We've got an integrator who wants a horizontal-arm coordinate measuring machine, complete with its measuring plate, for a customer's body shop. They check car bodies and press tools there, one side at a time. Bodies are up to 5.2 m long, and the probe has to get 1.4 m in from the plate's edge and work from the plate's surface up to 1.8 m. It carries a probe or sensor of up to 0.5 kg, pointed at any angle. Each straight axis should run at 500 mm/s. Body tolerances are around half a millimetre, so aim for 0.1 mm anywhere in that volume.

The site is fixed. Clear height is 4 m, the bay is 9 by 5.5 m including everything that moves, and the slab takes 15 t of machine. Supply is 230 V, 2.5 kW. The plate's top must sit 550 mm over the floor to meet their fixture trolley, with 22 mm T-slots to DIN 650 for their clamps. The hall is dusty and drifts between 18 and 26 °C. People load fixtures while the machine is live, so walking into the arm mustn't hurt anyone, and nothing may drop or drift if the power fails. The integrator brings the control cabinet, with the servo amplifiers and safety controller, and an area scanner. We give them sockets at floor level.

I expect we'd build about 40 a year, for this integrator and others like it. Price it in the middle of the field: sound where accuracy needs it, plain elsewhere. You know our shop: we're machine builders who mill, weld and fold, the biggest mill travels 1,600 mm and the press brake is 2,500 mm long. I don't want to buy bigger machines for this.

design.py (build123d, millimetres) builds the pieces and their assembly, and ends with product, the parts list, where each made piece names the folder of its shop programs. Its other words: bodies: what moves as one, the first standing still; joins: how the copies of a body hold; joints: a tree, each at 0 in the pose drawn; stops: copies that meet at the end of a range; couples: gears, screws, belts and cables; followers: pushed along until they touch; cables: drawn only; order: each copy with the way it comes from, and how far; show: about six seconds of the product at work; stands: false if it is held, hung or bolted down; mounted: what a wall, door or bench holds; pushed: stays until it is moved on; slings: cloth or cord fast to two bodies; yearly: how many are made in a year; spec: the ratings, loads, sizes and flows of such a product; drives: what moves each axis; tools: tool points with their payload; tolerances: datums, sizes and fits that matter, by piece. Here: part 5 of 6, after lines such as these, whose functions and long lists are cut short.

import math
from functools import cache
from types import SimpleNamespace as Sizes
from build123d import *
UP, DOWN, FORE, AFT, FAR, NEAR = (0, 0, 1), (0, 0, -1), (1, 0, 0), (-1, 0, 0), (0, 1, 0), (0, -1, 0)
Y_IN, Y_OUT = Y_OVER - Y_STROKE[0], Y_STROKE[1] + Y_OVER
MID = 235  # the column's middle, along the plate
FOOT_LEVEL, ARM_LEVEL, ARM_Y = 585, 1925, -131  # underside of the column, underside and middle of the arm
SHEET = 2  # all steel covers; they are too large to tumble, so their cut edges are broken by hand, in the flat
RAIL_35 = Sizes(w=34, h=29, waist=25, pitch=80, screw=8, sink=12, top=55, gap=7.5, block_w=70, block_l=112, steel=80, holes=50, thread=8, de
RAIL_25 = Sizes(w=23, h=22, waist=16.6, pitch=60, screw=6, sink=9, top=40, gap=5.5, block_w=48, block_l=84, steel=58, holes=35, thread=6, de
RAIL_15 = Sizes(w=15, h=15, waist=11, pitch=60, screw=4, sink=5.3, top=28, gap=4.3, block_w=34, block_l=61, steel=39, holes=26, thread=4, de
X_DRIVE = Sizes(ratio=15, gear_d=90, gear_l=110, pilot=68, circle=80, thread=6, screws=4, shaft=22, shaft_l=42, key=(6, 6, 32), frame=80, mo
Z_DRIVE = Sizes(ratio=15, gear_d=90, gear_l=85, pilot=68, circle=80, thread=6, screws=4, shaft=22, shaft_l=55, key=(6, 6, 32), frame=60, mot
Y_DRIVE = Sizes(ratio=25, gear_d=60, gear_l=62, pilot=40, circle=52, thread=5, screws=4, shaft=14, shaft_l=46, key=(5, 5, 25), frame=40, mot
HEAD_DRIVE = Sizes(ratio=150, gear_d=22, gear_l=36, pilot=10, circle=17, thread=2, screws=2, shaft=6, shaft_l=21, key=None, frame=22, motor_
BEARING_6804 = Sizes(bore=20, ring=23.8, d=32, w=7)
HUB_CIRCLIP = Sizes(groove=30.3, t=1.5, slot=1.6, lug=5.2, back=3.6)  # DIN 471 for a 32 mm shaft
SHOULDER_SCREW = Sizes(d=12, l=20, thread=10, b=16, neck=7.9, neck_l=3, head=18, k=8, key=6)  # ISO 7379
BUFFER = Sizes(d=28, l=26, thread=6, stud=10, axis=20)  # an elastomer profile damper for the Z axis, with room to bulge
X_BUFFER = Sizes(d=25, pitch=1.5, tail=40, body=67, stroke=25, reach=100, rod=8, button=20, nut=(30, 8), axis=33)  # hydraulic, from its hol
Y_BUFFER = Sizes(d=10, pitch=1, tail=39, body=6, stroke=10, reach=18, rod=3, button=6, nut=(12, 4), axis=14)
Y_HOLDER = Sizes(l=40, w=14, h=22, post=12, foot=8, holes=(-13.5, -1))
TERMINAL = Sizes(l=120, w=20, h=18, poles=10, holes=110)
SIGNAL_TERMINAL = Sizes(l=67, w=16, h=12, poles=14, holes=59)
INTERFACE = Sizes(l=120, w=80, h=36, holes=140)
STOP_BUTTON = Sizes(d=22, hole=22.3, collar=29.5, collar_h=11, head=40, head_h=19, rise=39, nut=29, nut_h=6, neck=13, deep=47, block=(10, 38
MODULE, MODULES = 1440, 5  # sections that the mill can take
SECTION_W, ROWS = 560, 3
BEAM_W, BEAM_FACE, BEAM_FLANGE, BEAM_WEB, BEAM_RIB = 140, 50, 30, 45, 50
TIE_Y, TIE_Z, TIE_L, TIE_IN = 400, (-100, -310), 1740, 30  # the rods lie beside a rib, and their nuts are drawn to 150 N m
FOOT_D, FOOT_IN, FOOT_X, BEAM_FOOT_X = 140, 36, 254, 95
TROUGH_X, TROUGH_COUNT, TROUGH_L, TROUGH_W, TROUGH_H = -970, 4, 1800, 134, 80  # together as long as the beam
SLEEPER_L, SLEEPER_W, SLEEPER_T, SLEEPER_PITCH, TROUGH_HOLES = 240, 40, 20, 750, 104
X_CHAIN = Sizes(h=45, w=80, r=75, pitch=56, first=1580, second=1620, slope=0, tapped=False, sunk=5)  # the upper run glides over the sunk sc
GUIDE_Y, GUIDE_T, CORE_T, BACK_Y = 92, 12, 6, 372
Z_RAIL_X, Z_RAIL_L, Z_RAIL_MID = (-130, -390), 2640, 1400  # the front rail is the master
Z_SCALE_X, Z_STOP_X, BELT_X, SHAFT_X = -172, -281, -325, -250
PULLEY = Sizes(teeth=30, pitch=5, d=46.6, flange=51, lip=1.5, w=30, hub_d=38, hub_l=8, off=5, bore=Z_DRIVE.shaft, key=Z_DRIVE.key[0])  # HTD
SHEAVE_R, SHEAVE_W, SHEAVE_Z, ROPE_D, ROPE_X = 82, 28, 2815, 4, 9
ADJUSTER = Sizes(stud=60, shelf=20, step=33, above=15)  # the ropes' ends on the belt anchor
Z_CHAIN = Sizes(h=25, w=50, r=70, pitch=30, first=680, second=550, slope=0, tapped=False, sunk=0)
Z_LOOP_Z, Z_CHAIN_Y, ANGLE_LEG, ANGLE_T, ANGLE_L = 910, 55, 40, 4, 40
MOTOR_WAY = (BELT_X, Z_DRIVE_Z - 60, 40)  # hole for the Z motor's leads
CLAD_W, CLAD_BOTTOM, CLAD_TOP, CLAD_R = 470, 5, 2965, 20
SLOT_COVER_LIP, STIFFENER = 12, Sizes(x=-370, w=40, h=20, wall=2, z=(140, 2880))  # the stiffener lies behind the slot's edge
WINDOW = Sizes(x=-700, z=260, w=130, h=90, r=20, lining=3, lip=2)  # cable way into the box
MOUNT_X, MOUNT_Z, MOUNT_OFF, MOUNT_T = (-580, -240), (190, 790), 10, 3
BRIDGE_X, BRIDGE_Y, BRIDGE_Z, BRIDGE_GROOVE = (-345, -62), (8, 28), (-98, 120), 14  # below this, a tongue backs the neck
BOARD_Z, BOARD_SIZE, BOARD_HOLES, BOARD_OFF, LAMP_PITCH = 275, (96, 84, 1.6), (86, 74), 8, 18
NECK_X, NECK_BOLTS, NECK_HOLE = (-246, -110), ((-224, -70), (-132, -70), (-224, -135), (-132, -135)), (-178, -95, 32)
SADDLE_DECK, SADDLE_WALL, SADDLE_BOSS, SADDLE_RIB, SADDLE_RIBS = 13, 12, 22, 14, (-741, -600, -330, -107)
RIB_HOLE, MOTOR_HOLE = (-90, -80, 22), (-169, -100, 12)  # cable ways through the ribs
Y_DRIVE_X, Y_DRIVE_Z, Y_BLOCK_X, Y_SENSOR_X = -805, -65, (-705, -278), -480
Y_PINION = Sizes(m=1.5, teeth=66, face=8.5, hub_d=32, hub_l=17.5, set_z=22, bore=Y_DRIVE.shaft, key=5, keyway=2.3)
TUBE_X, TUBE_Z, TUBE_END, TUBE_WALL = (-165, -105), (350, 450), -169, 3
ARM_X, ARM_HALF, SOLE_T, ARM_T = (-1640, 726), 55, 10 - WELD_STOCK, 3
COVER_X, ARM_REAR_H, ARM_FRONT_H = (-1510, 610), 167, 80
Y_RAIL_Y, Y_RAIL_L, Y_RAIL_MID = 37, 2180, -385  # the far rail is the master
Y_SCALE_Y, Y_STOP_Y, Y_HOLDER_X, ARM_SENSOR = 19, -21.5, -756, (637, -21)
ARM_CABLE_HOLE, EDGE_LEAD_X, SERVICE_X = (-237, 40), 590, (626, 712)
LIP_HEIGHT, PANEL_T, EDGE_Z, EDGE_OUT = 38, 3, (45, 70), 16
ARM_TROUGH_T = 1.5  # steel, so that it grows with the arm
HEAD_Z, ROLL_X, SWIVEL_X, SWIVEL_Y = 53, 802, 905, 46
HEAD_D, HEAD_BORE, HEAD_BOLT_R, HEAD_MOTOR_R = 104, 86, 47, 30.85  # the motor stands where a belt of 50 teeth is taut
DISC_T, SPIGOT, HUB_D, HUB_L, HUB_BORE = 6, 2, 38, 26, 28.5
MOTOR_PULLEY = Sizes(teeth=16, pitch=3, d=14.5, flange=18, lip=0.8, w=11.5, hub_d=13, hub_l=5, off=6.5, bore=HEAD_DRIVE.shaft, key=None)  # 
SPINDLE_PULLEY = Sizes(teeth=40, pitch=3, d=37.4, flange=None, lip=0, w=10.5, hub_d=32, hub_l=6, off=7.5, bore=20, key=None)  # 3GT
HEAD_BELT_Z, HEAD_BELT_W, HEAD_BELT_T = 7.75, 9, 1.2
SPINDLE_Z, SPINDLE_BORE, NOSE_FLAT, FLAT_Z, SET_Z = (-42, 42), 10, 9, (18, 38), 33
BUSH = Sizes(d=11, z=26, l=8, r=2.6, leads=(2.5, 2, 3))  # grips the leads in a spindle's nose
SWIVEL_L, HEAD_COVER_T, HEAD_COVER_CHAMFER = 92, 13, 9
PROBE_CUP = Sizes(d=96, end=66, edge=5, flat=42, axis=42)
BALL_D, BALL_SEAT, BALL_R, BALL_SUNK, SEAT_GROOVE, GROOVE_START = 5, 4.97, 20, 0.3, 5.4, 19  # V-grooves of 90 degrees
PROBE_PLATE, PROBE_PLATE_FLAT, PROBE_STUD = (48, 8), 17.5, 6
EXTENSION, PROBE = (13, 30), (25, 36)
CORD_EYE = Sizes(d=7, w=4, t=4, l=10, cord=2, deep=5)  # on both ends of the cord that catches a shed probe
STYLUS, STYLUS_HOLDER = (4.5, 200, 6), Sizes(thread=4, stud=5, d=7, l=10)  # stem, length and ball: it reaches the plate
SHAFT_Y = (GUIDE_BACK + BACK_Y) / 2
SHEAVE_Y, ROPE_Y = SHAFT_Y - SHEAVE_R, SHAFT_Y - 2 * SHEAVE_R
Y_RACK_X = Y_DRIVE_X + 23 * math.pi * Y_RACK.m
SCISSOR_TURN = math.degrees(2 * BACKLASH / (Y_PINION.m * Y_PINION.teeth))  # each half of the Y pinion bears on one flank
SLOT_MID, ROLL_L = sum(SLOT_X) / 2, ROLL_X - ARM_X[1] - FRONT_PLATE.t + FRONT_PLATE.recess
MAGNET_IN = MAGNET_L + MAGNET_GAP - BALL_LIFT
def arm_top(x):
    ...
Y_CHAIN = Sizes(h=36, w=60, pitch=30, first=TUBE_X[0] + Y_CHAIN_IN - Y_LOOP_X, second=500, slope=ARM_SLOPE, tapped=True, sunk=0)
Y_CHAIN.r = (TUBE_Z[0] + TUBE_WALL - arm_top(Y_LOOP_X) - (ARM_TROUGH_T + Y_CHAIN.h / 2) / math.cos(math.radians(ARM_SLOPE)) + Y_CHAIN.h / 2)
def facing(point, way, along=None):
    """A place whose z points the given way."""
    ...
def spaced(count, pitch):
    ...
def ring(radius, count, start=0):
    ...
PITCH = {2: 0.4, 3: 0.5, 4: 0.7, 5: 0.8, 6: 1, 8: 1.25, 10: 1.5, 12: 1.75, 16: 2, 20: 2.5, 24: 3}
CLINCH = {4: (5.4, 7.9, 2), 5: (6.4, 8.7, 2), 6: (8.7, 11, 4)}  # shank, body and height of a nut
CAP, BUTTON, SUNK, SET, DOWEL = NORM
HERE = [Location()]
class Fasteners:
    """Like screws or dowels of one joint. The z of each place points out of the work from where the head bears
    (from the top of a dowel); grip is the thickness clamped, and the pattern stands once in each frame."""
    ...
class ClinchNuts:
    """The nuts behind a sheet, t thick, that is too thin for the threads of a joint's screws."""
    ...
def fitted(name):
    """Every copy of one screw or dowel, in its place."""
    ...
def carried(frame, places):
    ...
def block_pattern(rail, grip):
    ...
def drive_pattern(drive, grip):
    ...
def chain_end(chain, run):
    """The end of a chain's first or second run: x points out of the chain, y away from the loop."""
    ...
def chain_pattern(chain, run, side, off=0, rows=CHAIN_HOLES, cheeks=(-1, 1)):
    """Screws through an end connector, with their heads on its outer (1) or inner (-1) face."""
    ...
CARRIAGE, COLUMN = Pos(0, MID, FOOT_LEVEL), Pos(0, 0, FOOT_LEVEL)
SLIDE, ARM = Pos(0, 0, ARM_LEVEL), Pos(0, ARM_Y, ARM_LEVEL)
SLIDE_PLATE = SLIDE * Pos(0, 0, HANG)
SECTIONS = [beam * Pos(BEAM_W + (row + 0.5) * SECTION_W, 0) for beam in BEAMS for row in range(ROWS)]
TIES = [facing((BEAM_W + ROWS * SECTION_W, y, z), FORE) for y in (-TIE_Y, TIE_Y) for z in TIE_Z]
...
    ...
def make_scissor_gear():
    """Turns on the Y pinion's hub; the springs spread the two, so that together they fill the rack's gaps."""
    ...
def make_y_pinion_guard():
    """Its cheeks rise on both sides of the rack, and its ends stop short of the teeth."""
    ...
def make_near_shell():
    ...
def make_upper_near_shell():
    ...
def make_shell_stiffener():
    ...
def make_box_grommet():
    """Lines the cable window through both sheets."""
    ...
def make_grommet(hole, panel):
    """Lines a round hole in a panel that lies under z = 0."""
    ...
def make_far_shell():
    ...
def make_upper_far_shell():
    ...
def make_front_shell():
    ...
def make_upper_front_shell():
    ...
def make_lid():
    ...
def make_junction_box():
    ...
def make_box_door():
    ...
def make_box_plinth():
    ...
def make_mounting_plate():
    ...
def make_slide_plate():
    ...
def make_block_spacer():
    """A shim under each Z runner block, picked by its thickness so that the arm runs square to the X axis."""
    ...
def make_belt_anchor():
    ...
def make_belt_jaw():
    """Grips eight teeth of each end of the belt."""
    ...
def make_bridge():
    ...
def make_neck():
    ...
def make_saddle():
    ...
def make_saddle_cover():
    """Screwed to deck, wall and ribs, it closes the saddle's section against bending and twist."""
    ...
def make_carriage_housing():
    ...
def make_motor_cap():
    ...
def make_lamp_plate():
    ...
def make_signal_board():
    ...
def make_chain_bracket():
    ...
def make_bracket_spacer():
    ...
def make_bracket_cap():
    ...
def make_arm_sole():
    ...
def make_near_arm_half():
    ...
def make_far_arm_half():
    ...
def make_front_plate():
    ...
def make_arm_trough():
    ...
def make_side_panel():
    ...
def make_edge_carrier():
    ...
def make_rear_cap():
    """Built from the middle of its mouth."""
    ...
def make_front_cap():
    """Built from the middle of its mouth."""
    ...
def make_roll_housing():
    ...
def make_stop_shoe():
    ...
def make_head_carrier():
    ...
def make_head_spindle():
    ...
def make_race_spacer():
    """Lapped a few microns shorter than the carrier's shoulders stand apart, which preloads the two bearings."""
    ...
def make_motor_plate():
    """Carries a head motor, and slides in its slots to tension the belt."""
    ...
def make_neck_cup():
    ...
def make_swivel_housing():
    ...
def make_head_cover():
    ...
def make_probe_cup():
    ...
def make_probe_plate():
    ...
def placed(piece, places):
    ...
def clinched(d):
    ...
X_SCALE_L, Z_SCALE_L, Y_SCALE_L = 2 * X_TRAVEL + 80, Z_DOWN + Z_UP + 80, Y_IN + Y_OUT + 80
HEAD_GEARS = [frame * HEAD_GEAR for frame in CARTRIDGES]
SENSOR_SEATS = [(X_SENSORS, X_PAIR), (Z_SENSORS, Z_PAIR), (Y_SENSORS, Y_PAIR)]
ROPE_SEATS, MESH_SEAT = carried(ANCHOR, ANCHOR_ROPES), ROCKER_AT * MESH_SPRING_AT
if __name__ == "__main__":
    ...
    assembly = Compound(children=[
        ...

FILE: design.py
        COLUMN * make_near_shell(),  # Near shell-1
        COLUMN * make_upper_near_shell(),  # Upper near shell-1
        COLUMN * Pos(STIFFENER.x, SHEET + STIFFENER.h / 2, STIFFENER.z[0]) * make_shell_stiffener(),  # Shell stiffener-1
        COLUMN * make_far_shell(),  # Far shell-1
        COLUMN * make_upper_far_shell(),  # Upper far shell-1
        COLUMN * make_front_shell(),  # Front shell-1
        COLUMN * make_upper_front_shell(),  # Upper front shell-1
        COLUMN * make_lid(),  # Lid-1
        COLUMN * make_junction_box(),  # Junction box-1
        COLUMN * Pos(WINDOW.x, CLAD_W, WINDOW.z) * make_box_grommet(),  # Box grommet-1
        COLUMN * make_box_door(),  # Box door-1
        STOP_BUTTON_AT * make_stop_button_body(),  # Stop button-1
        STOP_BUTTON_AT * make_stop_button_head(),  # Stop button head-1
        STOP_BUTTON_AT * make_stop_button_nut(),  # Stop button nut-1
        STOP_BUTTON_AT * make_stop_button_contacts(),  # Stop button contacts-1
        COLUMN * make_box_plinth(),  # Box plinth-1
        *placed(make_clinch_standoff(4, 7.1, MOUNT_OFF), carried(COLUMN, BOX_STUDS)),  # Box standoff
        MOUNT * make_mounting_plate(),  # Mounting plate-1
        *placed(make_terminal(TERMINAL), carried(MOUNT, TERMINALS)),  # Power terminal
        *placed(make_interface(), carried(MOUNT, INTERFACES)),  # Interface module

        SLIDE_PLATE * make_slide_plate(),  # Slide plate-1
        *placed(make_block_spacer(), [block * Pos(0, 0, RAIL_25.top) for block in Z_BLOCKS]),  # Block spacer
        Z_SENSORS * make_z_sensor_bar(),  # Z sensor bar-1
        ANCHOR * make_belt_anchor(),  # Belt anchor-1
        ANCHOR * make_belt_jaw(),  # Belt jaw-1
        *placed(make_buffer(), carried(ANCHOR, ANCHOR_BUFFERS)),  # Buffer
        SLIDE * make_bridge(),  # Bridge-1
        SLIDE * make_neck(),  # Neck-1
        SLIDE * make_saddle(),  # Saddle-1
        SLIDE * make_saddle_cover(),  # Saddle cover-1
        Y_GEAR * make_gearbox(Y_DRIVE),  # Y gearbox-1
        Y_GEAR * make_gearbox_shaft(Y_DRIVE),  # Y gearbox shaft-1
        Y_GEAR * make_motor(Y_DRIVE),  # Y motor-1
        Y_GEAR * make_rotor(Y_DRIVE),  # Y rotor-1
        Y_PINION_AT * make_y_pinion(),  # Y pinion-1
        SCISSOR_AT * make_scissor_gear(),  # Scissor gear-1
        *placed(make_scissor_spring(), carried(SCISSOR_AT * Rot(0, 0, SCISSOR_TURN), SCISSOR_SPRINGS)),  # Scissor spring
        Y_PINION_AT * Pos(0, 0, 2 * Y_PINION.face) * make_circlip(HUB_CIRCLIP),  # Hub circlip-1
        Y_GUARD_AT * make_y_pinion_guard(),  # Y pinion guard-1
        *placed(make_y_buffer_holder(), Y_HOLDERS),  # Y buffer holder
        *placed(make_absorber(Y_BUFFER), [holder * Y_BUFFER_AT for holder in Y_HOLDERS]),  # Y buffer
        SLIDE * make_carriage_housing(),  # Carriage housing-1
        MOTOR_CAP_AT * make_motor_cap(),  # Motor cap-1
        UPRIGHT * make_lamp_plate(),  # Lamp plate-1
        *placed(make_clinch_standoff(3, 4.2, BOARD_OFF), [UPRIGHT * facing((x, y, SHEET), DOWN) for x, y in BOARD_POSTS]),  # Board standoff
        BOARD * make_signal_board(),  # Signal board-1
        *placed(make_lamp(), [BOARD * Pos(x, y, BOARD_SIZE[2]) for x, y in LAMPS]),  # Lamp
        TUBE * make_chain_bracket(),  # Chain bracket-1
        TUBE * make_bracket_spacer(),  # Bracket spacer-1
        TUBE * Pos(0, 0, TUBE_L) * make_bracket_cap(),  # Bracket cap-1
        Y_CHAIN_AT * make_chain(Y_CHAIN),  # Y energy chain-1

        ARM * make_arm_sole(),  # Arm sole-1
        ARM * make_near_arm_half(),  # Near arm half-1
        ARM * make_far_arm_half(),  # Far arm half-1
        FRONT_PLATE_AT * make_front_plate(),  # Front plate-1
        *placed(make_rail(RAIL_15, Y_RAIL_L), Y_RAILS),  # Y rail
        *placed(make_runner_block(RAIL_15), Y_BLOCKS),  # Y runner block
        on_sole(Y_RACK_X, 0) * make_y_rack(),  # Y rack-1
        on_sole(Y_SENSOR_X + (Y_IN - Y_OUT) / 2, Y_SCALE_Y) * make_scale(Y_SCALE_L),  # Y scale-1
        Y_END_STOP * make_y_stop_block(),  # Y stop block-1
        HEAD_TERMINAL * make_terminal(SIGNAL_TERMINAL),  # Head terminal-1
        ARM_TROUGH_AT * make_arm_trough(),  # Arm trough-1
        ARM_CABLE_AT * make_grommet(ARM_CABLE_HOLE[1], ARM_TROUGH_T + ARM_T),  # Arm grommet-1
        *placed(make_side_panel(), PANELS),  # Side panel
        *placed(make_edge_carrier(), FLANKS),  # Edge carrier
        *placed(make_safety_edge(), FLANKS),  # Safety edge
        ARM * Pos(COVER_X[0], 0) * make_rear_cap(),  # Rear cap-1
        ARM * Pos(COVER_X[1], 0) * make_front_cap(),  # Front cap-1

        ROLL * make_roll_housing(),  # Roll housing-1
        *placed(make_head_carrier(), CARTRIDGES),  # Head carrier
        *placed(make_head_spindle(), SPINDLES),  # Head spindle
        *placed(make_race_spacer(), [frame * Pos(0, 0, BEARING_6804.w - HUB_L) for frame in CARTRIDGES]),  # Race spacer
        *placed(make_encoder_ring(), [frame * Pos(0, 0, -HUB_L) for frame in CARTRIDGES]),  # Encoder ring
        *placed(make_lock_nut(), [frame * Pos(0, 0, -HUB_L - 6) for frame in CARTRIDGES]),  # Spindle nut
        *placed(make_ring_reader(), CARTRIDGES),  # Ring reader
        *placed(make_gearbox(HEAD_DRIVE), HEAD_GEARS),  # Head gearbox
        *placed(make_gearbox_shaft(HEAD_DRIVE), HEAD_GEARS),  # Head gearbox shaft
        *placed(make_motor(HEAD_DRIVE), HEAD_GEARS),  # Head motor
        *placed(make_rotor(HEAD_DRIVE), HEAD_GEARS),  # Head rotor
        *placed(make_motor_plate(), HEAD_GEARS),  # Motor plate
        *placed(make_pulley(MOTOR_PULLEY, MOTOR_PULLEY_SCREWS[0]), MOTOR_PULLEYS),  # Motor pulley
        *placed(make_pulley(SPINDLE_PULLEY, SPINDLE_PULLEY_SCREWS[0]), SPINDLE_PULLEYS),  # Spindle pulley
        *placed(make_head_belt(), [frame * Pos(0, 0, HEAD_BELT_Z) for frame in CARTRIDGES]),  # Head belt
        *placed(make_lead_bush(), [frame * Pos(0, 0, BUSH.z) * Rot(0, 0, turn) for frame, turn in zip(CARTRIDGES, (0, 150))]),  # Lead bush
        *placed(make_stop_shoe(), STOP_SHOES),  # Stop shoe
        ROLL * make_neck_cup(),  # Neck cup-1
        SWIVEL * make_swivel_housing(),  # Swivel housing-1
        SWIVEL * Pos(0, 0, -SWIVEL_L) * make_head_cover(),  # Head cover-1
        SWIVEL * make_probe_cup(),  # Probe cup-1
        SWIVEL * PROBE_SEAT * Pos(0, 0, -MAGNET_IN) * make_magnet(),  # Holding magnet-1
        SWIVEL * PROBE_SEAT * Pos(0, 0, -MAGNET_IN) * make_probe_contact(),  # Probe contact-1
        *placed(make_ball(BALL_D), carried(SWIVEL * PROBE_SEAT * Pos(0, 0, -BALL_SUNK), BALLS)),  # Seat ball
        PROBE_AT * make_probe_plate(),  # Probe plate-1
        PROBE_AT * Pos(0, 0, PROBE_PLATE[1]) * make_extension(),  # Probe extension-1
        PROBE_AT * Pos(0, 0, PROBE_PLATE[1] + EXTENSION[1]) * make_probe(),  # Touch probe-1
        STYLUS_AT * make_stylus(),  # Stylus-1
        STYLUS_AT * Pos(0, 0, STYLUS[1]) * make_ball(STYLUS[2]),  # Stylus ball-1
        *placed(make_cord_eye(), CORD_SEATS),  # Cord eye

        *clinched(4),  # Clinch nut M4
        *clinched(5),  # Clinch nut M5
        *clinched(6),  # Clinch nut M6
        *fitted("Button screw M3x6"),  # Button screw M3x6
        *fitted("Button screw M3x8"),  # Button screw M3x8
        *fitted("Button screw M4x8"),  # Button screw M4x8
        *fitted("Button screw M4x10"),  # Button screw M4x10
        *fitted("Button screw M4x12"),  # Button screw M4x12
        *fitted("Button screw M4x16"),  # Button screw M4x16
        *fitted("Button screw M4x25"),  # Button screw M4x25
        *fitted("Button screw M5x12"),  # Button screw M5x12
        *fitted("Button screw M6x12"),  # Button screw M6x12
        *fitted("Cap screw M2x5"),  # Cap screw M2x5
        *fitted("Cap screw M3x6"),  # Cap screw M3x6
        *fitted("Cap screw M3x8"),  # Cap screw M3x8
        *fitted("Cap screw M3x10"),  # Cap screw M3x10
        *fitted("Cap screw M3x12"),  # Cap screw M3x12
        *fitted("Cap screw M3x25"),  # Cap screw M3x25
        *fitted("Cap screw M4x12"),  # Cap screw M4x12
        *fitted("Cap screw M4x16"),  # Cap screw M4x16
        *fitted("Cap screw M4x20"),  # Cap screw M4x20
        *fitted("Cap screw M4x30"),  # Cap screw M4x30
        *fitted("Cap screw M4x35"),  # Cap screw M4x35
        *fitted("Cap screw M4x45"),  # Cap screw M4x45
        *fitted("Cap screw M4x50"),  # Cap screw M4x50
        *fitted("Cap screw M4x75"),  # Cap screw M4x75
        *fitted("Cap screw M5x8"),  # Cap screw M5x8
        *fitted("Cap screw M5x12"),  # Cap screw M5x12
        *fitted("Cap screw M5x16"),  # Cap screw M5x16
        *fitted("Cap screw M5x30"),  # Cap screw M5x30
        *fitted("Cap screw M6x16"),  # Cap screw M6x16
        *fitted("Cap screw M6x20"),  # Cap screw M6x20
        *fitted("Cap screw M6x25"),  # Cap screw M6x25
        *fitted("Cap screw M6x35"),  # Cap screw M6x35
        *fitted("Cap screw M6x70"),  # Cap screw M6x70
        *fitted("Cap screw M6x100"),  # Cap screw M6x100
        *fitted("Cap screw M8x30"),  # Cap screw M8x30
        *fitted("Cap screw M8x40"),  # Cap screw M8x40
        *fitted("Cap screw M8x55"),  # Cap screw M8x55
        *fitted("Cap screw M8x80"),  # Cap screw M8x80
        *fitted("Cap screw M8x200"),  # Cap screw M8x200
        *fitted("Cap screw M10x35"),  # Cap screw M10x35
        *fitted("Cap screw M10x45"),  # Cap screw M10x45
        *fitted("Cap screw M10x90"),  # Cap screw M10x90
        *fitted("Cap screw M12x40"),  # Cap screw M12x40
        *fitted("Cap screw M16x55"),  # Cap screw M16x55
        *fitted("Countersunk screw M3x6"),  # Countersunk screw M3x6
        *fitted("Countersunk screw M3x8"),  # Countersunk screw M3x8
        *fitted("Countersunk screw M4x12"),  # Countersunk screw M4x12
        *fitted("Countersunk screw M5x16"),  # Countersunk screw M5x16
        *fitted("Countersunk screw M5x20"),  # Countersunk screw M5x20
        *fitted("Dowel 4x12"),  # Dowel 4x12
        *fitted("Dowel 6x16"),  # Dowel 6x16
        *fitted("Dowel 10x24"),  # Dowel 10x24
        *fitted("Dowel 16x40"),  # Dowel 16x40
        *fitted("Dowel 16x50"),  # Dowel 16x50
        *fitted("Set screw M3x4"),  # Set screw M3x4
        *fitted("Set screw M4x6"),  # Set screw M4x6
        *fitted("Set screw M5x8"),  # Set screw M5x8
        *fitted("Set screw M6x10"),  # Set screw M6x10
        *fitted("Set screw M12x20"),  # Set screw M12x20
    ])


# ======================================================================== Product
WHITE, GREY, BLUE, BLACK = "#e6e6dc paint", "#c4c6c4 paint", "#10246e paint", "black paint"
STEEL, DC01, ALU = "mild steel S235", "steel DC01", "aluminium 6061-T6"


def made(material, finish, *names, **more):
    return {name: {"folder": name.lower().replace(" ", "_"), "material": material, "finish": finish, **more} for name in names}


def bought(what, material, finish, grams, threads=(), **more):
    return {"bought": what, "material": material, "finish": finish, "grams": grams, **({"threads": list(threads)} if threads else {}), **more}


def point(place, *offset):
    return [round(v, 2) for v in (place * Pos(*offset or (0, 0, 0))).position]


def way(place, direction=UP):
    return [round(v, 4) for v in (place * Pos(*direction)).position - place.position]


def threads(d, places, depth, male=False, pitch=None):
    return [{"male": male, "d": d, "pitch": pitch or PITCH[d], "from": point(place), "to": point(place, 0, 0, -depth)} for place in places]


def guide(axis, rail, size, length, rail_grams, block_grams):
    what = f"profile rail {size}, {length} long, with two runner blocks, light preload"
    return {f"{axis} rail": bought(what, "bearing steel", "ground steel", round(rail_grams * length / 1000)),
            f"{axis} runner block": bought(what, "bearing steel", "ground steel", block_grams, threads(rail.thread, block_pattern(rail, 0), rail.deep))}


def gear_motor(axis, drive, motor, gearbox, grams):
    what = f"{motor}; planetary gearbox {drive.ratio}:1, {gearbox}"
    return {f"{axis} gearbox": bought(what, "steel", "blackened steel", grams[0], threads(drive.thread, drive_pattern(drive, 0), 2.5 * drive.thread)),
            f"{axis} gearbox shaft": bought(what, "steel", "ground steel", grams[1]), f"{axis} motor": bought(what, "aluminium", "black paint", grams[2]), f"{axis} rotor": bought(what, "steel", "steel", grams[3])}


def many(name, last, first=1):
    return [f"{name}-{i}" for i in range(first, last + 1)]


def one(*names):
    return [f"{name}-1" for name in names]


def unit(axis, n=1):
    return [f"{axis} {part}-{n}" for part in ("gearbox", "gearbox shaft", "motor", "rotor")]


def put(copies, side=None, travel=0):
    return {"put": [copies] if isinstance(copies, str) else copies, **({"from": list(side), "travel": travel} if side else {})}


def laid(copy, how="threaded"):
    # a chain is laid in and screwed at its two ends
    return {"put": [copy], "in_place": how}


def driven(*joints, only=slice(None), more=10):
    """Steps that put in the screws or dowels of some joints, each along its axis."""
    steps = []
    for f in joints:
        sides = {}
        for copy, place in list(zip(f.copies, f.at(f.frames)))[only]:
            sides.setdefault(tuple(v + 0.0 for v in way(place)), []).append(copy)
        steps += [put(copies, side, f.length + more) for side, copies in sides.items()]
    return steps


def pressed(nuts):
    return put(nuts.copies, way(nuts.places[0]), 10)


def railed(axis, screws, blocks, side, travel):
    """Rails with their blocks, then their screws; the blocks are pushed along for the screws that they cover."""
    names, spots = many(f"{axis} runner block", 4), screws.at(screws.frames)
    covered = [copy for copy, spot in zip(screws.copies, spots) if any(abs((local := (block.inverse() * spot).position).X) < 64 and abs(local.Y) < 1 for block in blocks)]
    aside = {name: [130 * v for v in way(block, FORE)] for name, block in zip(names, blocks)}
    return [put(many(f"{axis} rail", 2) + names, side, travel), put([copy for copy in screws.copies if copy not in covered], side, 50), {**put(covered, side, 50), "aside": aside}]


def group(name, *steps):
    return {"group": name, "steps": [s for step in steps for s in (step if isinstance(step, list) else [step])]}


def bearing(n, name="Bearing"):
    return [f"{name} inner ring-{n}", f"{name} outer ring-{n}"]


def module(i):
    """A beam section and three plate sections, dowelled and drawn together by four tie rods, on eight feet."""
    own = lambda name, n: many(name, n * (i + 1), n * i + 1)
    rows = [[*driven(SIDE_DOWELS, only=slice(2 * k, 2 * k + 2)), put(f"Plate section-{k + 1}", FORE, TIE_L)] for k in range(ROWS * i, ROWS * (i + 1))]
    return [group(f"module {i + 1}", put(f"Beam section-{i + 1}"), put(own("Tie rod", len(TIES)), FORE, TIE_IN + 10), *rows, put(own("Tie washer", len(TIES)), FORE, 40), put(own("Tie nut", len(TIES)), FORE, 40),
                  group(f"feet {i + 1}", put(own("Levelling foot", len(FEET))), put(own("Foot lock nut", len(FEET)), UP, 70)), put(f"@feet {i + 1}", DOWN, 50),
                  driven(PLATE_DOWELS, only=slice(2 * ROWS * i, 2 * ROWS * (i + 1))), driven(BEAM_DOWELS, only=slice(2 * i, 2 * i + 2))), put(f"@module {i + 1}", FAR, 100)]


def sensors(n, side, screws):
    return [put([f"Scale reader-{n}", *many("Limit switch", 2 * n, 2 * n - 1)], side, 30), *driven(screws)]


def cartridge(i):
    """One head axis: carrier, bearings, spindle, encoder, gear motor, pulleys and belt."""
    n, out, back = i + 1, way(CARTRIDGES[i]), way(CARTRIDGES[i], DOWN)
    return group(f"cartridge {n}", put(f"Head carrier-{n}"), put(bearing(2 * n + 2), back, 20),
                 group(f"spindle {n}", put(f"Head spindle-{n}"), put(bearing(2 * n + 1), back, 60), put(f"Race spacer-{n}", back, 60)), put(f"@spindle {n}", out, 60),
                 put(f"Encoder ring-{n}", back, 30), put(f"Spindle nut-{n}", back, 20), put(f"Ring reader-{n}", back, 50), driven(HEAD_READER_SCREWS[i]),
                 group(f"head motor {n}", put(unit("Head", n)), put(f"Motor plate-{n}", out, 30), driven(HEAD_MOTOR_SCREWS[i])), put(f"@head motor {n}", out, 130), driven(MOTOR_PLATE_SCREWS[i]),
                 put(f"Spindle pulley-{n}", out, 40), driven(SPINDLE_PULLEY_SCREWS[i]), put(f"Motor pulley-{n}", out, 25), driven(MOTOR_PULLEY_SCREWS[i]),
                 laid(f"Head belt-{n}", "wound"), put(f"Lead bush-{n}", out, 25))  # the endless belt is looped over its pulleys


def in_body(body):
    return [copy for f in Fasteners.every + ClinchNuts.every if f.body == body for copy in f.copies]


def hinge(name, on, place, **more):
    return {"name": name, "type": "hinge", "on": on, "moves": name, "at": point(place), "axis": way(place), **more}


def geared(name, axis, drive, n=1):
    return {"follows": f"{name} rotor", "drive": f"{name} pinion" if name in ("x", "y") else f"{name} pulley", "ratio": drive.ratio, "between": [f"{axis} rotor-{n}", f"{axis} gearbox shaft-{n}"], "unit": True}


def per_degree(diameter):
    return math.pi * diameter / 360


# ---- Cables
BEND = 4  # radius of a bend, in diameters
POWER, SIGNAL, EARTHING, ROPE = "orange rubber", "black rubber", "green-yellow plastic", "stainless steel"
COLUMN_DUCT, BOX_FLOOR, BEHIND_WINDOW = CLAD_W - 50, CLAD_W + MOUNT_OFF + MOUNT_T, (-780, 960)
LANES = [FOOT_LEVEL + WINDOW.z + z for z in (-30, 0, 28, 14)]  # layers in the window of the box


def cable(d, finish, *stretches):
    """A stretch is a body and the corners of the way on it; a corner may name its own radius."""
    corners = [(body, Vector(*c[:3]), c[3] if len(c) > 3 else BEND * d) for body, points in stretches for c in points]
    through = [(*corners[0][:2], corners[1][1] - corners[0][1])]
    for (_, a, _), (body, b, r), (_, c, _) in zip(corners, corners[1:], corners[2:]):
        u, v = (b - a).normalized(), (c - b).normalized()
        half = math.radians(u.get_angle(v)) / 2
        if half < 0.001:
            through.append((body, b, u))
            continue
        bend = [(b - u * r * math.tan(half), u), (b + (v - u).normalized() * r * (1 / math.cos(half) - 1), u + v), (b + v * r * math.tan(half), v)]
        through += [(body, *step) for step in bend[::1 if half > 0.4 else 2] if (step[0] - through[-1][1]).length > 1]
    through.append((*corners[-1][:2], corners[-1][1] - corners[-2][1]))
    return {"d": d, "finish": finish, "through": [[body, [round(x, 2) for x in at], [round(x, 4) for x in heading.normalized()]] for body, at, heading in through]}


def on(body, frame, *corners):
    return body, [(*point(frame, *c[:3]), *c[3:]) for c in corners]


def in_chain(frame, chain, lane, bodies, backward=False):
    """Through an energy chain, from its first end to its second; the first body carries the first end, the second the loop."""
    slope = math.radians(chain.slope)
    low = (-chain.r, -chain.r * math.tan(math.pi / 4 - slope / 2), lane, chain.r)
    end = point(chain_end(chain, 2))
    stretches = [on(bodies[0], frame, (chain.first, chain.r, lane)), on(bodies[1], frame, (-chain.r, chain.r, lane, chain.r), low), on(bodies[2], frame, (*end[:2], lane))]
    return [(body, points[::-1]) for body, points in reversed(stretches)] if backward else stretches


def pole(strip, n, side):
    """A wire entry of a power terminal in the box, and the side it faces."""
    return point(MOUNT * TERMINALS[strip], spaced(TERMINAL.poles, 10)[n], side * TERMINAL.w / 2, TERMINAL.h / 2), side


def plug(module, n, side):
    return point(MOUNT * INTERFACES[module], spaced(4, 26)[n], side * (INTERFACE.w / 2 + 6), 19), side


def from_box(end, d, out, x, lane):
    """From a terminal or socket, across the box at its own depth, to a lane of the window."""
    (ex, ey, ez), side = end
    turn = ex + side * (BEND * d + 2)
    return "column", [(ex, ey, ez), (turn, ey, ez), (turn, BOX_FLOOR + out, ez), (x, BOX_FLOOR + out, LANES[lane])]


def link(d, finish, a, b):
    """A short lead between two entries in the box that face the same way."""
    turn = min(a[0][0], b[0][0]) - BEND * d - 2
    return cable(d, finish, ("column", [a[0], (turn, *a[0][1:]), (turn, *b[0][1:]), b[0]]))


def from_floor(d, socket, across, y, x):
    """From a socket, along the trough's floor under the glide strips, and through the X chain to where a cable rises behind the carriage."""
    z, tail, plugged = point(X_CHAIN_AT, 0, X_CHAIN.r)[2], point(X_CHAIN_AT * chain_end(X_CHAIN, 2)), point(SOCKET_BRACKET * SOCKETS[socket], 0, 0, -14)
    sweep = (60, 220) if socket > 2 else (40, 120)  # those of the upper row come down last
    lane, floor = TROUGH_X + across, SLEEPER_T + SHEET + d / 2
    return [("base", [plugged, (plugged[0], SOCKET_Y + sweep[0], plugged[2]), (lane, SOCKET_Y + sweep[1], floor), (lane, tail[1] - 120, floor), (lane, tail[1] - 30, tail[2])]),
            *in_chain(X_CHAIN_AT, X_CHAIN, -across, ("column", "base", "base"), True), ("column", [(lane, y, z), (x, y, z)])]


def trunk(d, finish, socket, across, y, x, end, out):
    """From the floor, up behind the carriage and through the window into the box."""
    body, points = from_box(end, d, out, x, 1)
    return cable(d, finish, *from_floor(d, socket, across, y, x), (body, [(x, y, LANES[1]), *points[::-1]]))


def from_beam(d, finish, start, socket, across, up, y):
    """From the beam's underside, along the floor beside its feet, and over the trough's side to the back of a socket."""
    (sx, sy, sz), (ex, ey, ez), side, over = start, point(SOCKET_BRACKET * SOCKETS[socket], across, up, -14), TROUGH_X + TROUGH_W / 2 + 12, SLEEPER_T + TROUGH_H + 3 * d
    return cable(d, finish, ("base", [start, (sx - 35, sy, sz), (sx - 35, sy, d / 2), (sx - 70, sy, d / 2), (sx - 70, y, d / 2), (side, y, d / 2), (side, y, over), (ex, y, max(ez, over - 12)), (ex, ey, ez)]))


def outlet(frame, drive, across, d, side=-1):
    """The middle of a lead where it enters the back (-1) or front (1) of a motor's socket block."""
    _, along, length = motor_outlet(drive)
    return point(frame, -drive.frame / 2 - d / 2 - 1, across, along + side * length / 2)


def x_motor_lead(d, y):
    (ex, ey, ez), x, z = outlet(X_GEAR, X_DRIVE, 0, d), -660, 330
    return cable(d, POWER, *from_floor(d, 2, 23, y, x), ("column", [(x, y, z), (x, COLUMN_DUCT, z), (-450, COLUMN_DUCT + 12, ez), (-300, ey, ez), (ex, ey, ez)]))


def x_sensor_lead(d, end, out, x, seat):
    ex, ey, ez = point(seat, 0, 0, -5)
    return cable(d, SIGNAL, from_box(end, d, out, x, 0), ("column", [(x, ey, LANES[0]), (x, ey, ez), (ex, ey, ez)]))


def z_motor_lead(d, y):
    (ex, ey, ez), z, (x, over), riser = outlet(Z_GEAR, Z_DRIVE, 0, d), FOOT_LEVEL + MOTOR_WAY[1], BEHIND_WINDOW, -440
    return cable(d, POWER, *from_floor(d, 1, 11.5, y, -722), ("column", [(x, y, over), (x, COLUMN_DUCT, over), (riser, COLUMN_DUCT, over + 320), (riser, COLUMN_DUCT, z - 600), (ex, COLUMN_DUCT, z - 200),
                                                                      (ex, COLUMN_DUCT, z), (ex, BACK_Y - 10, z), (ex, ey + 40, ez), (ex, ey, ez)]))


def thermometer_lead(end, out, x, sensor, riser, y=BACK_Y + 15):
    ex, ey, ez = point(sensor, -22, 0, 4)
    return cable(3, SIGNAL, from_box(end, 3, out, x, 0), ("column", [(x, y, LANES[0]), (riser, y, LANES[0] + 200), (riser, y, ez - 120), (ex, ey, ez - 50), (ex, ey, ez)]))

def to_slide(lane, over, down, z):
    """Up the near side of the column, through the Z chain, behind the stiffener and in front of the band to the bridge."""
    y, top, fixed, moving = Z_CHAIN_Y + lane, FOOT_LEVEL + Z_LOOP_Z + Z_CHAIN.second + 60, point(Z_CHAIN_AT, 0, -Z_CHAIN.r)[0], point(Z_CHAIN_AT, 0, Z_CHAIN.r)[0]
    return [("column", [(fixed - 85, y, top), (fixed, y, top)]), *in_chain(Z_CHAIN_AT, Z_CHAIN, lane, ("slide", "column", "column"), True),
            on("slide", SLIDE_PLATE, (moving, y, over), (STIFFENER.x + 20, 31, over), (down, GROOVE_Y, over)), on("slide", SLIDE, (down + 37, GROOVE_Y, z))]


def board_lead(d, end, out, x, lane, over, down, z):
    return cable(d, SIGNAL, from_box(end, d, out, x, 2), ("column", [(x, Z_CHAIN_Y + lane, LANES[2])]), *to_slide(lane, over, down, z), on("slide", SLIDE, (BOARD_LEFT, GROOVE_Y, z)))


def through_neck(x, z, rib_y, rib_z):
    """Down the bridge's groove, through the neck, and along the saddle through its first rib."""
    x, z, rib_y, rib_z = NECK_HOLE[0] + x, NECK_HOLE[1] + z, RIB_HOLE[0] + rib_y, RIB_HOLE[1] + rib_z
    return [(x, GROOVE_Y, z), (x, rib_y - 8, z), (SADDLE_RIBS[2] + 40, rib_y, rib_z), (SADDLE_RIBS[2] - 40, rib_y, rib_z)]


def from_board(x):
    return [(NECK_HOLE[0] + x, GROOVE_Y - 3, BOARD_Z - BOARD_SIZE[1] / 2), (NECK_HOLE[0] + x, GROOVE_Y - 3, BOARD_Z - 70), (NECK_HOLE[0] + x, GROOVE_Y, BOARD_Z - 110)]


def y_motor_lead(d, y, lane):
    """Through both chains and the saddle's ribs, under the gearbox and into the motor cap."""
    (x, over), (hole_y, z, _), (ex, ey, ez), level = BEHIND_WINDOW, MOTOR_HOLE, outlet(SLIDE.inverse() * Y_GEAR, Y_DRIVE, 0, d, 1), BOARD_Z - 51
    return cable(d, POWER, *from_floor(d, 0, 0, y, -722), ("column", [(x, y, over), (x, Z_CHAIN_Y + lane, over + 140)]), *to_slide(lane, 280, -322, level),
                 on("slide", SLIDE, (NECK_HOLE[0] - 9, GROOVE_Y, level), *through_neck(-9, -7, 0, -6.5), (SADDLE_RIBS[1] - 25, RIB_HOLE[0], RIB_HOLE[1] - 6.5), (-700, hole_y, z),
                    (ex, hole_y, z + 0.8), (ex, ey + 36, z + 0.8), (ex, ey + 12, ez), (ex, ey, ez)))


def y_sensor_lead(seat, x, z, rib_y, rib_z):
    ex, ey, ez = point(SLIDE.inverse() * seat, 0, 0, -5)
    return cable(3.5, SIGNAL, on("slide", SLIDE, *from_board(x), *through_neck(x, z, rib_y, rib_z), (ex, ey, RIB_HOLE[1] + rib_z + 22), (ex, ey, ez)))


def z_sensor_lead(seat, turn, z):
    ex, ey, ez = point(SLIDE.inverse() * seat, 0, 0, -5)
    return cable(3.5, SIGNAL, on("slide", SLIDE, (ex, ey, ez), (ex, 42, ez), (turn, 42, ez), (turn, 7, ez), (-276, 7, z), (-256, GROOVE_Y - 3, z), (BOARD_LEFT, GROOVE_Y - 3, z)))


def head_pole(n, side):
    return HEAD_TERMINAL.position.X + spaced(SIGNAL_TERMINAL.poles, 3.5)[n], side * SIGNAL_TERMINAL.w / 2, SOLE_T + SIGNAL_TERMINAL.h / 2


def arm_lead(side, n):
    """From the board, through the bracket and the Y chain, and along the inside of the arm to the head terminal."""
    x, turn, y, flank, end = -149 + 4 * side, -115 + 4 * side, -5 * side, -42 - 4 * side, head_pole(n, -1)
    return cable(6, SIGNAL, on("slide", SLIDE, (x, GROOVE_Y, BOARD_Z + BOARD_SIZE[1] / 2), (x, GROOVE_Y, CHAIN_LEVEL + 3), (x, -30, CHAIN_LEVEL + 3), (turn, -80, CHAIN_LEVEL), (turn, ARM_Y + y, CHAIN_LEVEL)),
                 *in_chain(Y_CHAIN_AT, Y_CHAIN, -y, ("slide", "slide", "arm")),
                 on("arm", ARM, (ARM_MOUTH - 28, y, arm_top(ARM_MOUTH - 28) + ARM_TROUGH_T + Y_CHAIN.h / 2), (ARM_MOUTH + 110, y, 30), (560, flank, 30), (end[0], flank, end[2]), end))


def from_head_terminal(n, d, y, z):
    x, _, level = head_pole(n, 1)
    return [head_pole(n, 1), (x, y, level), (x, y, z)]


def through_roll(n, hole, *onward):
    """From the head terminal through the hollow roll spindle, in which the lead twists, and through a hole of the bush."""
    tail, nose, d, (y, z) = ROLL_X + SPINDLE_Z[0], ROLL_X + BUSH.z, BUSH.leads[hole], BUSH_HOLES[hole]
    return [on("arm", ARM, *from_head_terminal(n, d, 22, HEAD_Z + 3 * z), (tail - 30, y, HEAD_Z + z), (tail, y, HEAD_Z + z)), on("roll", ARM, (nose, y, HEAD_Z + z), *[(x, y, HEAD_Z + z) for x, y in onward])]


GROOVE_Y, BOARD_LEFT = BRIDGE_Y[0] + BRIDGE_GROOVE / 2, SLOT_MID - BOARD_SIZE[0] / 2
X_SEATS, Z_SEATS, Y_SEATS = (lead_holes(seat, pair) for seat, pair in SENSOR_SEATS)
MOTOR_BACK, READER_BACK, BUSH_HOLES = HEAD_DRIVE.gear_l + HEAD_DRIVE.motor_l - HEAD_GEAR.position.Z, HUB_L + 8, ring(BUSH.r, 3)
CHAIN_LEVEL, ARM_MOUTH = TUBE_Z[0] + TUBE_WALL + Y_CHAIN.h / 2, ARM_CABLE_HOLE[0]

CABLES = [
    x_motor_lead(10, 110), z_motor_lead(9, 100), y_motor_lead(7.5, 91, -10.5),  # W1 to W3
    trunk(10, SIGNAL, 4, -11.5, 81, -735, pole(0, 1, -1), 156),  # W4
    trunk(10, SIGNAL, 3, -23, 70, -718, plug(0, 1, -1), 100),  # W5
    link(6, SIGNAL, pole(0, 8, -1), pole(1, 2, -1)), link(5, SIGNAL, pole(1, 8, -1), plug(0, 0, -1)), cable(5, SIGNAL, ("column", [plug(0, 3, 1)[0], plug(1, 3, -1)[0]])),  # W6 to W8
    x_sensor_lead(4.5, plug(1, 1, 1), 64, -722, X_SEATS[0]), x_sensor_lead(3.5, plug(1, 2, 1), 56, -715, X_SEATS[1]), x_sensor_lead(3.5, plug(1, 3, 1), 50, -729, X_SEATS[2]),  # W9 to W11
    thermometer_lead(plug(0, 0, 1), 44, -662, THERMOMETERS[0], -330), thermometer_lead(plug(0, 1, 1), 44, -678, THERMOMETERS[1], -355),  # W12, W13
    thermometer_lead(plug(0, 2, 1), 72, -706, THERMOMETERS[2], -635, GUIDE_Y - 6),  # W14
    board_lead(8, plug(0, 3, -1), 140, -745, -1, 305, -300, BOARD_Z + 20), board_lead(9, plug(0, 2, -1), 114, -722, 9.5, 293, -310, BOARD_Z - 3),  # W15, W16
    z_sensor_lead(Z_SEATS[0], -324, BOARD_Z - 22), z_sensor_lead(Z_SEATS[1], -332, BOARD_Z - 17), z_sensor_lead(Z_SEATS[2], -316, BOARD_Z - 27),  # W17 to W19
    y_sensor_lead(Y_SEATS[0], 4.5, 6, 4, 7), y_sensor_lead(Y_SEATS[1], 8.5, -1, 1, 2), y_sensor_lead(Y_SEATS[2], 12.5, 3, -4, 6.5),  # W20 to W22
    arm_lead(1, 13), arm_lead(-1, 10),  # W23, W24
    *[cable(3, SIGNAL, on("arm", ARM, *from_head_terminal(n + 1, 3, 22, sum(EDGE_Z) / 2 - 15 + 15 * n), (EDGE_LEAD_X, side * 20, sum(EDGE_Z) / 2), (EDGE_LEAD_X, side * (ARM_HALF + PANEL_T), sum(EDGE_Z) / 2))) for n, side in ((1, 1), (0, -1))],  # W25, W26
    cable(3, POWER, on("arm", ARM, *from_head_terminal(12, 3, HEAD_MOTOR_R, HEAD_Z - 5), (ROLL_X - MOTOR_BACK, HEAD_MOTOR_R, HEAD_Z - 5))),  # W27
    cable(2.5, SIGNAL, on("arm", ARM, *from_head_terminal(10, 2.5, 20, 38), (735, -28, HEAD_Z - 4), (ROLL_X - READER_BACK, -28, HEAD_Z - 4))),  # W28
    cable(3, POWER, *through_roll(8, 2, (868, -BUSH.r / 2), (900, -49), (SWIVEL_X + HEAD_MOTOR_R, -49), (SWIVEL_X + HEAD_MOTOR_R, SWIVEL_Y - MOTOR_BACK))),  # W29
    cable(2.5, SIGNAL, *through_roll(6, 0, (848, BUSH.r), (860, 1), (877, 1), (877, SWIVEL_Y - READER_BACK))),  # W30
    cable(2, SIGNAL, *through_roll(4, 1, (866, -BUSH.r / 2), (885, -16), (SWIVEL_X, -16), (SWIVEL_X, SWIVEL_Y + SPINDLE_Z[0])),  # W31
          on("swivel", SWIVEL, (0, -BUSH.r, BUSH.z), (0, -BUSH.r, SPINDLE_Z[1] + 5), (0, 13, SPINDLE_Z[1] + 3), (0, PROBE_CUP.flat - MAGNET_IN, PROBE_CUP.axis + 2.2))),
    cable(4, EARTHING, from_box(pole(0, 4, -1), 4, 52, -655, 1), ("column", [(-655, BACK_Y + 30, LANES[1]), *[point(EARTHS[0], z, 0, y) for z, y in ((90, 25), (50, 2.4), (15, 2.4))]])),  # W32
    cable(4, EARTHING, from_box(pole(0, 3, -1), 4, 79, -697, 3), ("column", [(-697, 444, LANES[3]), (-697, 444, LANES[0] - 30), (-756, 444, LANES[0] - 130), (-756, 444, EARTHS[1].position.Z), *[point(EARTHS[1], y, 0, 2.4) for y in (89, 15)]])),  # W33
    cable(4, EARTHING, ("column", [pole(0, 4, 1)[0], point(EARTHS[2], 62, 0, TERMINAL.h / 2), *[point(EARTHS[2], x, 0, 2.4) for x in (32, 15)]])),  # W34
    from_beam(4, EARTHING, point(EARTHS[3], 15, 0, 2.4), 4, 8.5, 2, SOCKET_Y + 40),  # W35
    *[cable(4, EARTHING, ("base", [point(lug, 15, 0, 2.4) for lug in lugs])) for lugs in zip(EARTHS[4::2], EARTHS[5::2])],  # W36
    from_beam(3, SIGNAL, point(THERMOMETERS[4], -22, 0, 4), 3, 0, 8.5, SOCKET_Y + 52),  # W37
    cable(3, SIGNAL, on("arm", ARM, (ARM_SENSOR[0] + 22, ARM_SENSOR[1], SOLE_T + 4), (head_pole(7, -1)[0], ARM_SENSOR[1], SOLE_T + 5), head_pole(7, -1))),  # W38
    cable(5, SIGNAL, on("column", STOP_BUTTON_AT, *[(5, y, 8 - STOP_BUTTON.deep) for y in (STOP_BUTTON.block[1] / 2, 60)]),  # W39
          ("column", [(-250, CLAD_W + 150, plug(1, 0, 1)[0][2]), (-250, *plug(1, 0, 1)[0][1:]), plug(1, 0, 1)[0]])),
    cable(CORD_EYE.cord, ROPE, on("swivel", CORD_SEATS[0], (CORD_EYE.l - CORD_EYE.deep, 0, CORD_EYE.t / 2), (40, 0, CORD_EYE.t / 2)),  # slack, until it catches a shed probe
          on("swivel", CORD_SEATS[1], (35, 0, CORD_EYE.t / 2), (CORD_EYE.l - CORD_EYE.deep, 0, CORD_EYE.t / 2))),
    *[cable(ROPE_D, ROPE, on("slide", seat, (0, 0, ADJUSTER.above + 12)), on("column", COLUMN, *[(SHAFT_X + x, y, SHEAVE_Z + SHEAVE_R + 0.2, SHEAVE_R) for y in (ROPE_Y, SHAFT_Y)]),
            on("counterweight", WEIGHT, (x, 0, 12))) for x, seat in zip((-ROPE_X, ROPE_X), ROPE_SEATS)],
]

STANDOFFS = many("Standoff", len(POSTS))
NEAR_STANDOFFS = [copy for copy, post in zip(STANDOFFS, POSTS) if post.position.Y < MID]
NUTS_IN = {"Floor trough": TROUGH_NUTS[1].copies, "Skirt": SKIRT_NUTS.copies, "Chain driver": DRIVER_NUTS.copies, "Junction box": DOOR_NUTS.copies, "Box plinth": BOX_PLINTH_NUTS.copies,
           "Mounting plate": MOUNT_NUT.copies, "Carriage housing": HOUSING_NUTS.copies, "Near arm half": ARM_NUTS.copies[::2], "Far arm half": ARM_NUTS.copies[1::2]}
CORE = one("Foot flange", "Guide plate", "Back plate", "Rear plate") + many("Web plate", 2)
BEHIND_SEAMS = [f"Plate section-{k}" if k % ROWS else f"Beam section-{k // ROWS + 1}" for k in range(len(SECTIONS))]
DOWEL_SEATS = [(PLATE_DOWELS, many("Plate section", len(SECTIONS))), (BEAM_DOWELS, many("Beam section", MODULES)), (SIDE_DOWELS, BEHIND_SEAMS), (FOOT_DOWELS, one("X carriage")),
               (BRIDGE_DOWELS, one("Slide plate")), (Z_BLOCK_DOWELS, one("Slide plate")), (NECK_DOWELS, 2 * one("Neck")), (Y_BLOCK_DOWELS, one("Saddle")),
               (Z_RAIL_DOWELS, one("Guide plate")), (Y_RAIL_DOWELS, one("Arm sole"))]  # each grips two
BUTTON_PARTS = one("Stop button", "Stop button head", "Stop button nut", "Stop button contacts")
EMERGENCY_STOP = "emergency stop button 22 mm, 40 mm head, twist release, 2 NC"

product = {
    "name": "Horizontal-arm coordinate measuring machine",
    "yearly": 40,
    "pieces": {
        **made("cast iron", "bright steel", "Plate section"),
        **made("cast iron", "bright steel", "Beam section", threads=threads(20, [facing((BEAM_W, y, z), FORE) for y in (-TIE_Y, TIE_Y) for z in TIE_Z], TIE_IN + 5)),
        **made("cast iron", WHITE, "X carriage"),
        **made(STEEL, "dark grey paint", "Foot flange", "Guide plate", "Back plate", "Web plate", "Rear plate", "Counterweight", "Roller plate"),
        **made(STEEL, "zinc steel", "Stop block", "Y stop block", "Limit cam", "Sleeper", "Socket bracket", "Chain angle", "Joint strap", "Spring post", "Parking pin"),
        **made(STEEL, "zinc steel", "X buffer holder", threads=threads(X_BUFFER.d, X_BUFFERS, X_BUFFER.tail + 2, pitch=X_BUFFER.pitch)),
        **made(STEEL, "zinc steel", "Y buffer holder", threads=threads(Y_BUFFER.d, [Y_BUFFER_AT], Y_HOLDER.post, pitch=Y_BUFFER.pitch)),
        **made(STEEL, "blackened steel", "Rocker"),
        **made("spring steel", "blackened steel", "Mesh spring", "Scissor spring"),
        **made(STEEL, GREY, "Arm sole", "Near arm half", "Far arm half", "Front plate"),
        **made(STEEL, BLACK, "Chain driver", "Shell stiffener"),
        **made("galvanised steel DX51D", "zinc steel", "Floor trough", "Mounting plate"),
        **made(DC01, WHITE, "Skirt", "Near foot cover", "Far foot cover", "Plinth", "Upper near shell", "Upper far shell", "Upper front shell", "Near shell", "Far shell", "Front shell", "Lid", "Junction box", "Box door", "Box plinth"),
        **made(DC01, GREY, "Carriage housing", "Arm trough"),
        **made(DC01, BLUE, "Slot cover", "Lamp plate"),
        **made("case-hardening steel 16MnCr5", "blackened steel", "X pinion", "Y pinion", "Scissor gear"),
        **made("stainless steel 303", "stainless steel", "Idler sleeve", "Sheave axle", "Race spacer"),
        **made("stainless steel 304", "stainless steel", "Motor plate", "Block spacer", "Stop shoe"),
        **made("stainless steel 303", "stainless steel", "Head spindle", threads=threads(20, [Pos(0, 0, -HUB_L - 5)], -SPINDLE_Z[0] - HUB_L - 5, True, 1)),
        **made("case-hardening steel 16MnCr5", "nickel", "Probe plate"),
        **made(ALU, "aluminium", "X sensor bar", "Z sensor bar", "Idler", "Sheave", "Sheave cheek", "Band holder", "Band clamp", "Slide plate", "Belt anchor", "Belt jaw", "Bridge", "Bracket spacer"),
        **made(ALU, BLUE, "Chain bracket", "Bracket cap"),
        **made(ALU, GREY, "Neck", "Roll housing", "Head carrier", "Neck cup", "Swivel housing", "Probe cup"),
        **made("aluminium 6063-T6", GREY, "Edge carrier"),
        **made("aluminium 6063-T6", "aluminium", "Scale hood"),
        **made("aluminium 5052-H32", "aluminium", "Saddle cover"),
        **made("aluminium A356", "aluminium", "Saddle"),
        **made("ABS", "#ecece6 plastic", "Side panel"),
        **made("PETG", GREY, "Rear cap"),
        **made("PA12", GREY, "Front cap", "Motor cap", "Head cover"),
        **made("PA12", "white plastic", "X pinion guard", "Y pinion guard"),
        **made("fabric", "#10246e plastic", "Band"),
        **made("FR4", "green plastic", "Signal board"),
        **made("UHMW-PE", "black plastic", "Glide strip"),
        **made(DC01, BLUE, "Slot sill"),
        **{f.name: {"bought": f.bought, **({"finish": "stainless steel"} if f.kind in (BUTTON, SUNK) else {})} for f in Fasteners.every},
        "Tie rod": {"bought": f"ROD M20x{TIE_L}"}, "Tie washer": {"bought": "ISO7089 M20"}, "Tie nut": {"bought": "ISO4032 M20"}, "Foot lock nut": {"bought": "ISO4032 M24"},
        **{f"Clinch nut M{d}": {"bought": f"CLINCH M{d}"} for d in CLINCH}, "Box standoff": {"bought": f"STANDOFF M4x{MOUNT_OFF}"}, "Board standoff": {"bought": f"STANDOFF M3x{BOARD_OFF}"},
        "Bearing inner ring": {"bought": "BEARING 6804"}, "Bearing outer ring": {"bought": "BEARING 6804"},
        "Sheave bearing inner ring": {"bought": "BEARING 6004"}, "Sheave bearing outer ring": {"bought": "BEARING 6004"},
        "Rope nut": {"bought": "ISO4032 M6"}, "Mesh washer": {"bought": "ISO7089 M8"}, "Seat ball": {"bought": f"BALL {BALL_D}"}, "Lamp": {"bought": "LED 5", "finish": "red plastic"},
        "Levelling foot": bought("machine levelling element M24, steel base 140, 3000 kg", "steel", "zinc steel", 3700, threads(24, [Pos(0, 0, FOOT_IN)], 110, True)),
        **guide("X", RAIL_35, 35, X_RAIL_L, 6300, 1450),  # each X rail, like the X rack, comes as a matched set of butted lengths and is drawn as one
        **guide("Z", RAIL_25, 25, Z_RAIL_L, 3210, 510), **guide("Y", RAIL_15, 15, Y_RAIL_L, 1450, 180),
        **gear_motor("X", X_DRIVE, "servo motor 230 V 750 W 2.4 N m with single-cable absolute encoder and 24 V spring brake 3.2 N m", "3 arcmin, taper roller bearings for 4200 N radial", (3000, 900, 2700, 900)),
        **gear_motor("Z", Z_DRIVE, "servo motor 230 V 400 W 1.27 N m with single-cable absolute encoder and 24 V spring brake 1.9 N m", "3 arcmin, taper roller bearings for 4200 N radial", (2500, 850, 1300, 400)),
        **gear_motor("Y", Y_DRIVE, "servo motor 230 V 150 W 0.48 N m with single-cable absolute encoder and 24 V spring brake 0.6 N m", "3 arcmin", (850, 280, 600, 170)),
        **gear_motor("Head", HEAD_DRIVE, "DC motor 24 V 8 W 11 mN m with 24 V spring brake 15 mN m", "preloaded against backlash", (65, 20, 70, 15)),
        "X rack": bought("gear rack module 2, 24 x 24, hardened and ground, a matched set of butted lengths with 1145 teeth", "steel", "blackened steel", 29000),
        "Y rack": bought("gear rack module 1.5, 17 x 17, 358 teeth, hardened and ground", "steel", "blackened steel", 3430, threads(5, Y_RACK_THREADS, 9)),
        **{f"{axis} scale": bought(f"self-adhesive absolute steel tape scale, {length} long", "stainless steel", "gold", round(length * 0.05)) for axis, length in (("X", X_SCALE_L), ("Z", Z_SCALE_L), ("Y", Y_SCALE_L))},
        "Scale reader": bought("absolute optical read head 5 V, 0.5 micron, BiSS-C on RS-422, with moulded-on lead", "aluminium", "black paint", 40),
        "Limit switch": bought("inductive proximity switch 24 V, PNP, normally closed, 3 mm, with moulded-on lead", "PBT-GF30", "orange plastic", 18),
        "Temperature sensor": bought("Pt1000 surface sensor", "aluminium", "aluminium", 10),
        "Buffer": bought("elastomer profile damper 28 x 26, stroke 12, 29 J, stud M6", "rubber", "black rubber", 22, threads(BUFFER.thread, HERE, BUFFER.stud, True)),
        "X buffer": bought("hydraulic shock absorber M25 x 1.5, stroke 25, 210 J, with lock nut", "steel", "blackened steel", 310, threads(X_BUFFER.d, HERE, X_BUFFER.tail, True, X_BUFFER.pitch)),
        "Y buffer": bought("hydraulic shock absorber M10 x 1, stroke 10, 12 J, with lock nut", "steel", "blackened steel", 25, threads(Y_BUFFER.d, HERE, Y_BUFFER.tail, True, Y_BUFFER.pitch)),
        "Shoulder screw": bought("shoulder screw 12 x 20, M10, ISO 7379, 12.9", "steel", "blackened steel", 40, threads(SHOULDER_SCREW.thread, [Pos(0, 0, -SHOULDER_SCREW.neck_l)], SHOULDER_SCREW.b - SHOULDER_SCREW.neck_l, True)),
        "Stop button": bought(EMERGENCY_STOP, "PA6", "yellow plastic", 12, threads(STOP_BUTTON.d, [Pos(0, 0, -0.5)], STOP_BUTTON.neck - 0.5, True, 1.5)),
        "Stop button head": bought(EMERGENCY_STOP, "PA6", "red plastic", 18),
        "Stop button nut": bought(EMERGENCY_STOP, "PA6", "black plastic", 3, threads(STOP_BUTTON.d, [Pos(0, 0, -SHEET)], STOP_BUTTON.nut_h, pitch=1.5)),
        "Stop button contacts": bought(EMERGENCY_STOP, "PA6", "black plastic", 25),
        "Motor socket": bought("circular hybrid panel connector for a servo motor, 4 + 4 pins, 630 V 14 A, earth pin leading and bonded to the shell", "zinc", "nickel", 70),
        "Power socket": bought("circular panel connector, shell 16, 5 pins, 60 V 22 A, earth pin leading and bonded to the shell", "zinc", "nickel", 70),
        "Signal socket": bought("circular panel connector, shell 16, 26 pins, 60 V 5 A", "zinc", "nickel", 70),
        "X energy chain": bought("energy chain 45 x 80, radius 75, with end connectors", "PA6", "black plastic", 3400, flexible=True),
        "Z energy chain": bought("energy chain 25 x 50, radius 70, with end connectors", "PA6", "black plastic", 600, flexible=True),
        "Y energy chain": bought("closed energy chain 36 x 60, radius 100, with end connectors", "PA6", "#10246e plastic", 900, threads(4, chain_pattern(Y_CHAIN, 1, -1), 20), flexible=True),
        "Z pulley": bought("timing pulley HTD 5M, 30 teeth, 25 mm belt, bore 22, keyway", "steel", "blackened steel", 320, threads(5, hub_thread(PULLEY), 5)),
        "Z belt": bought("open-ended timing belt HTD 5M, 25 wide, steel cords", "rubber", "black rubber", 690, flexible=True),
        "Motor pulley": bought("timing pulley 3GT, 16 teeth, 9 mm belt, flanged, bore 6", "aluminium", "aluminium", 5, threads(3, hub_thread(MOTOR_PULLEY), 3.5)),
        "Spindle pulley": bought("timing pulley 3GT, 40 teeth, 9 mm belt, bore 20", "aluminium", "aluminium", 28, threads(4, hub_thread(SPINDLE_PULLEY), 6)),
        "Head belt": bought("endless timing belt 150-3GT, 9 wide, glass cords", "rubber", "black rubber", 3, flexible=True),
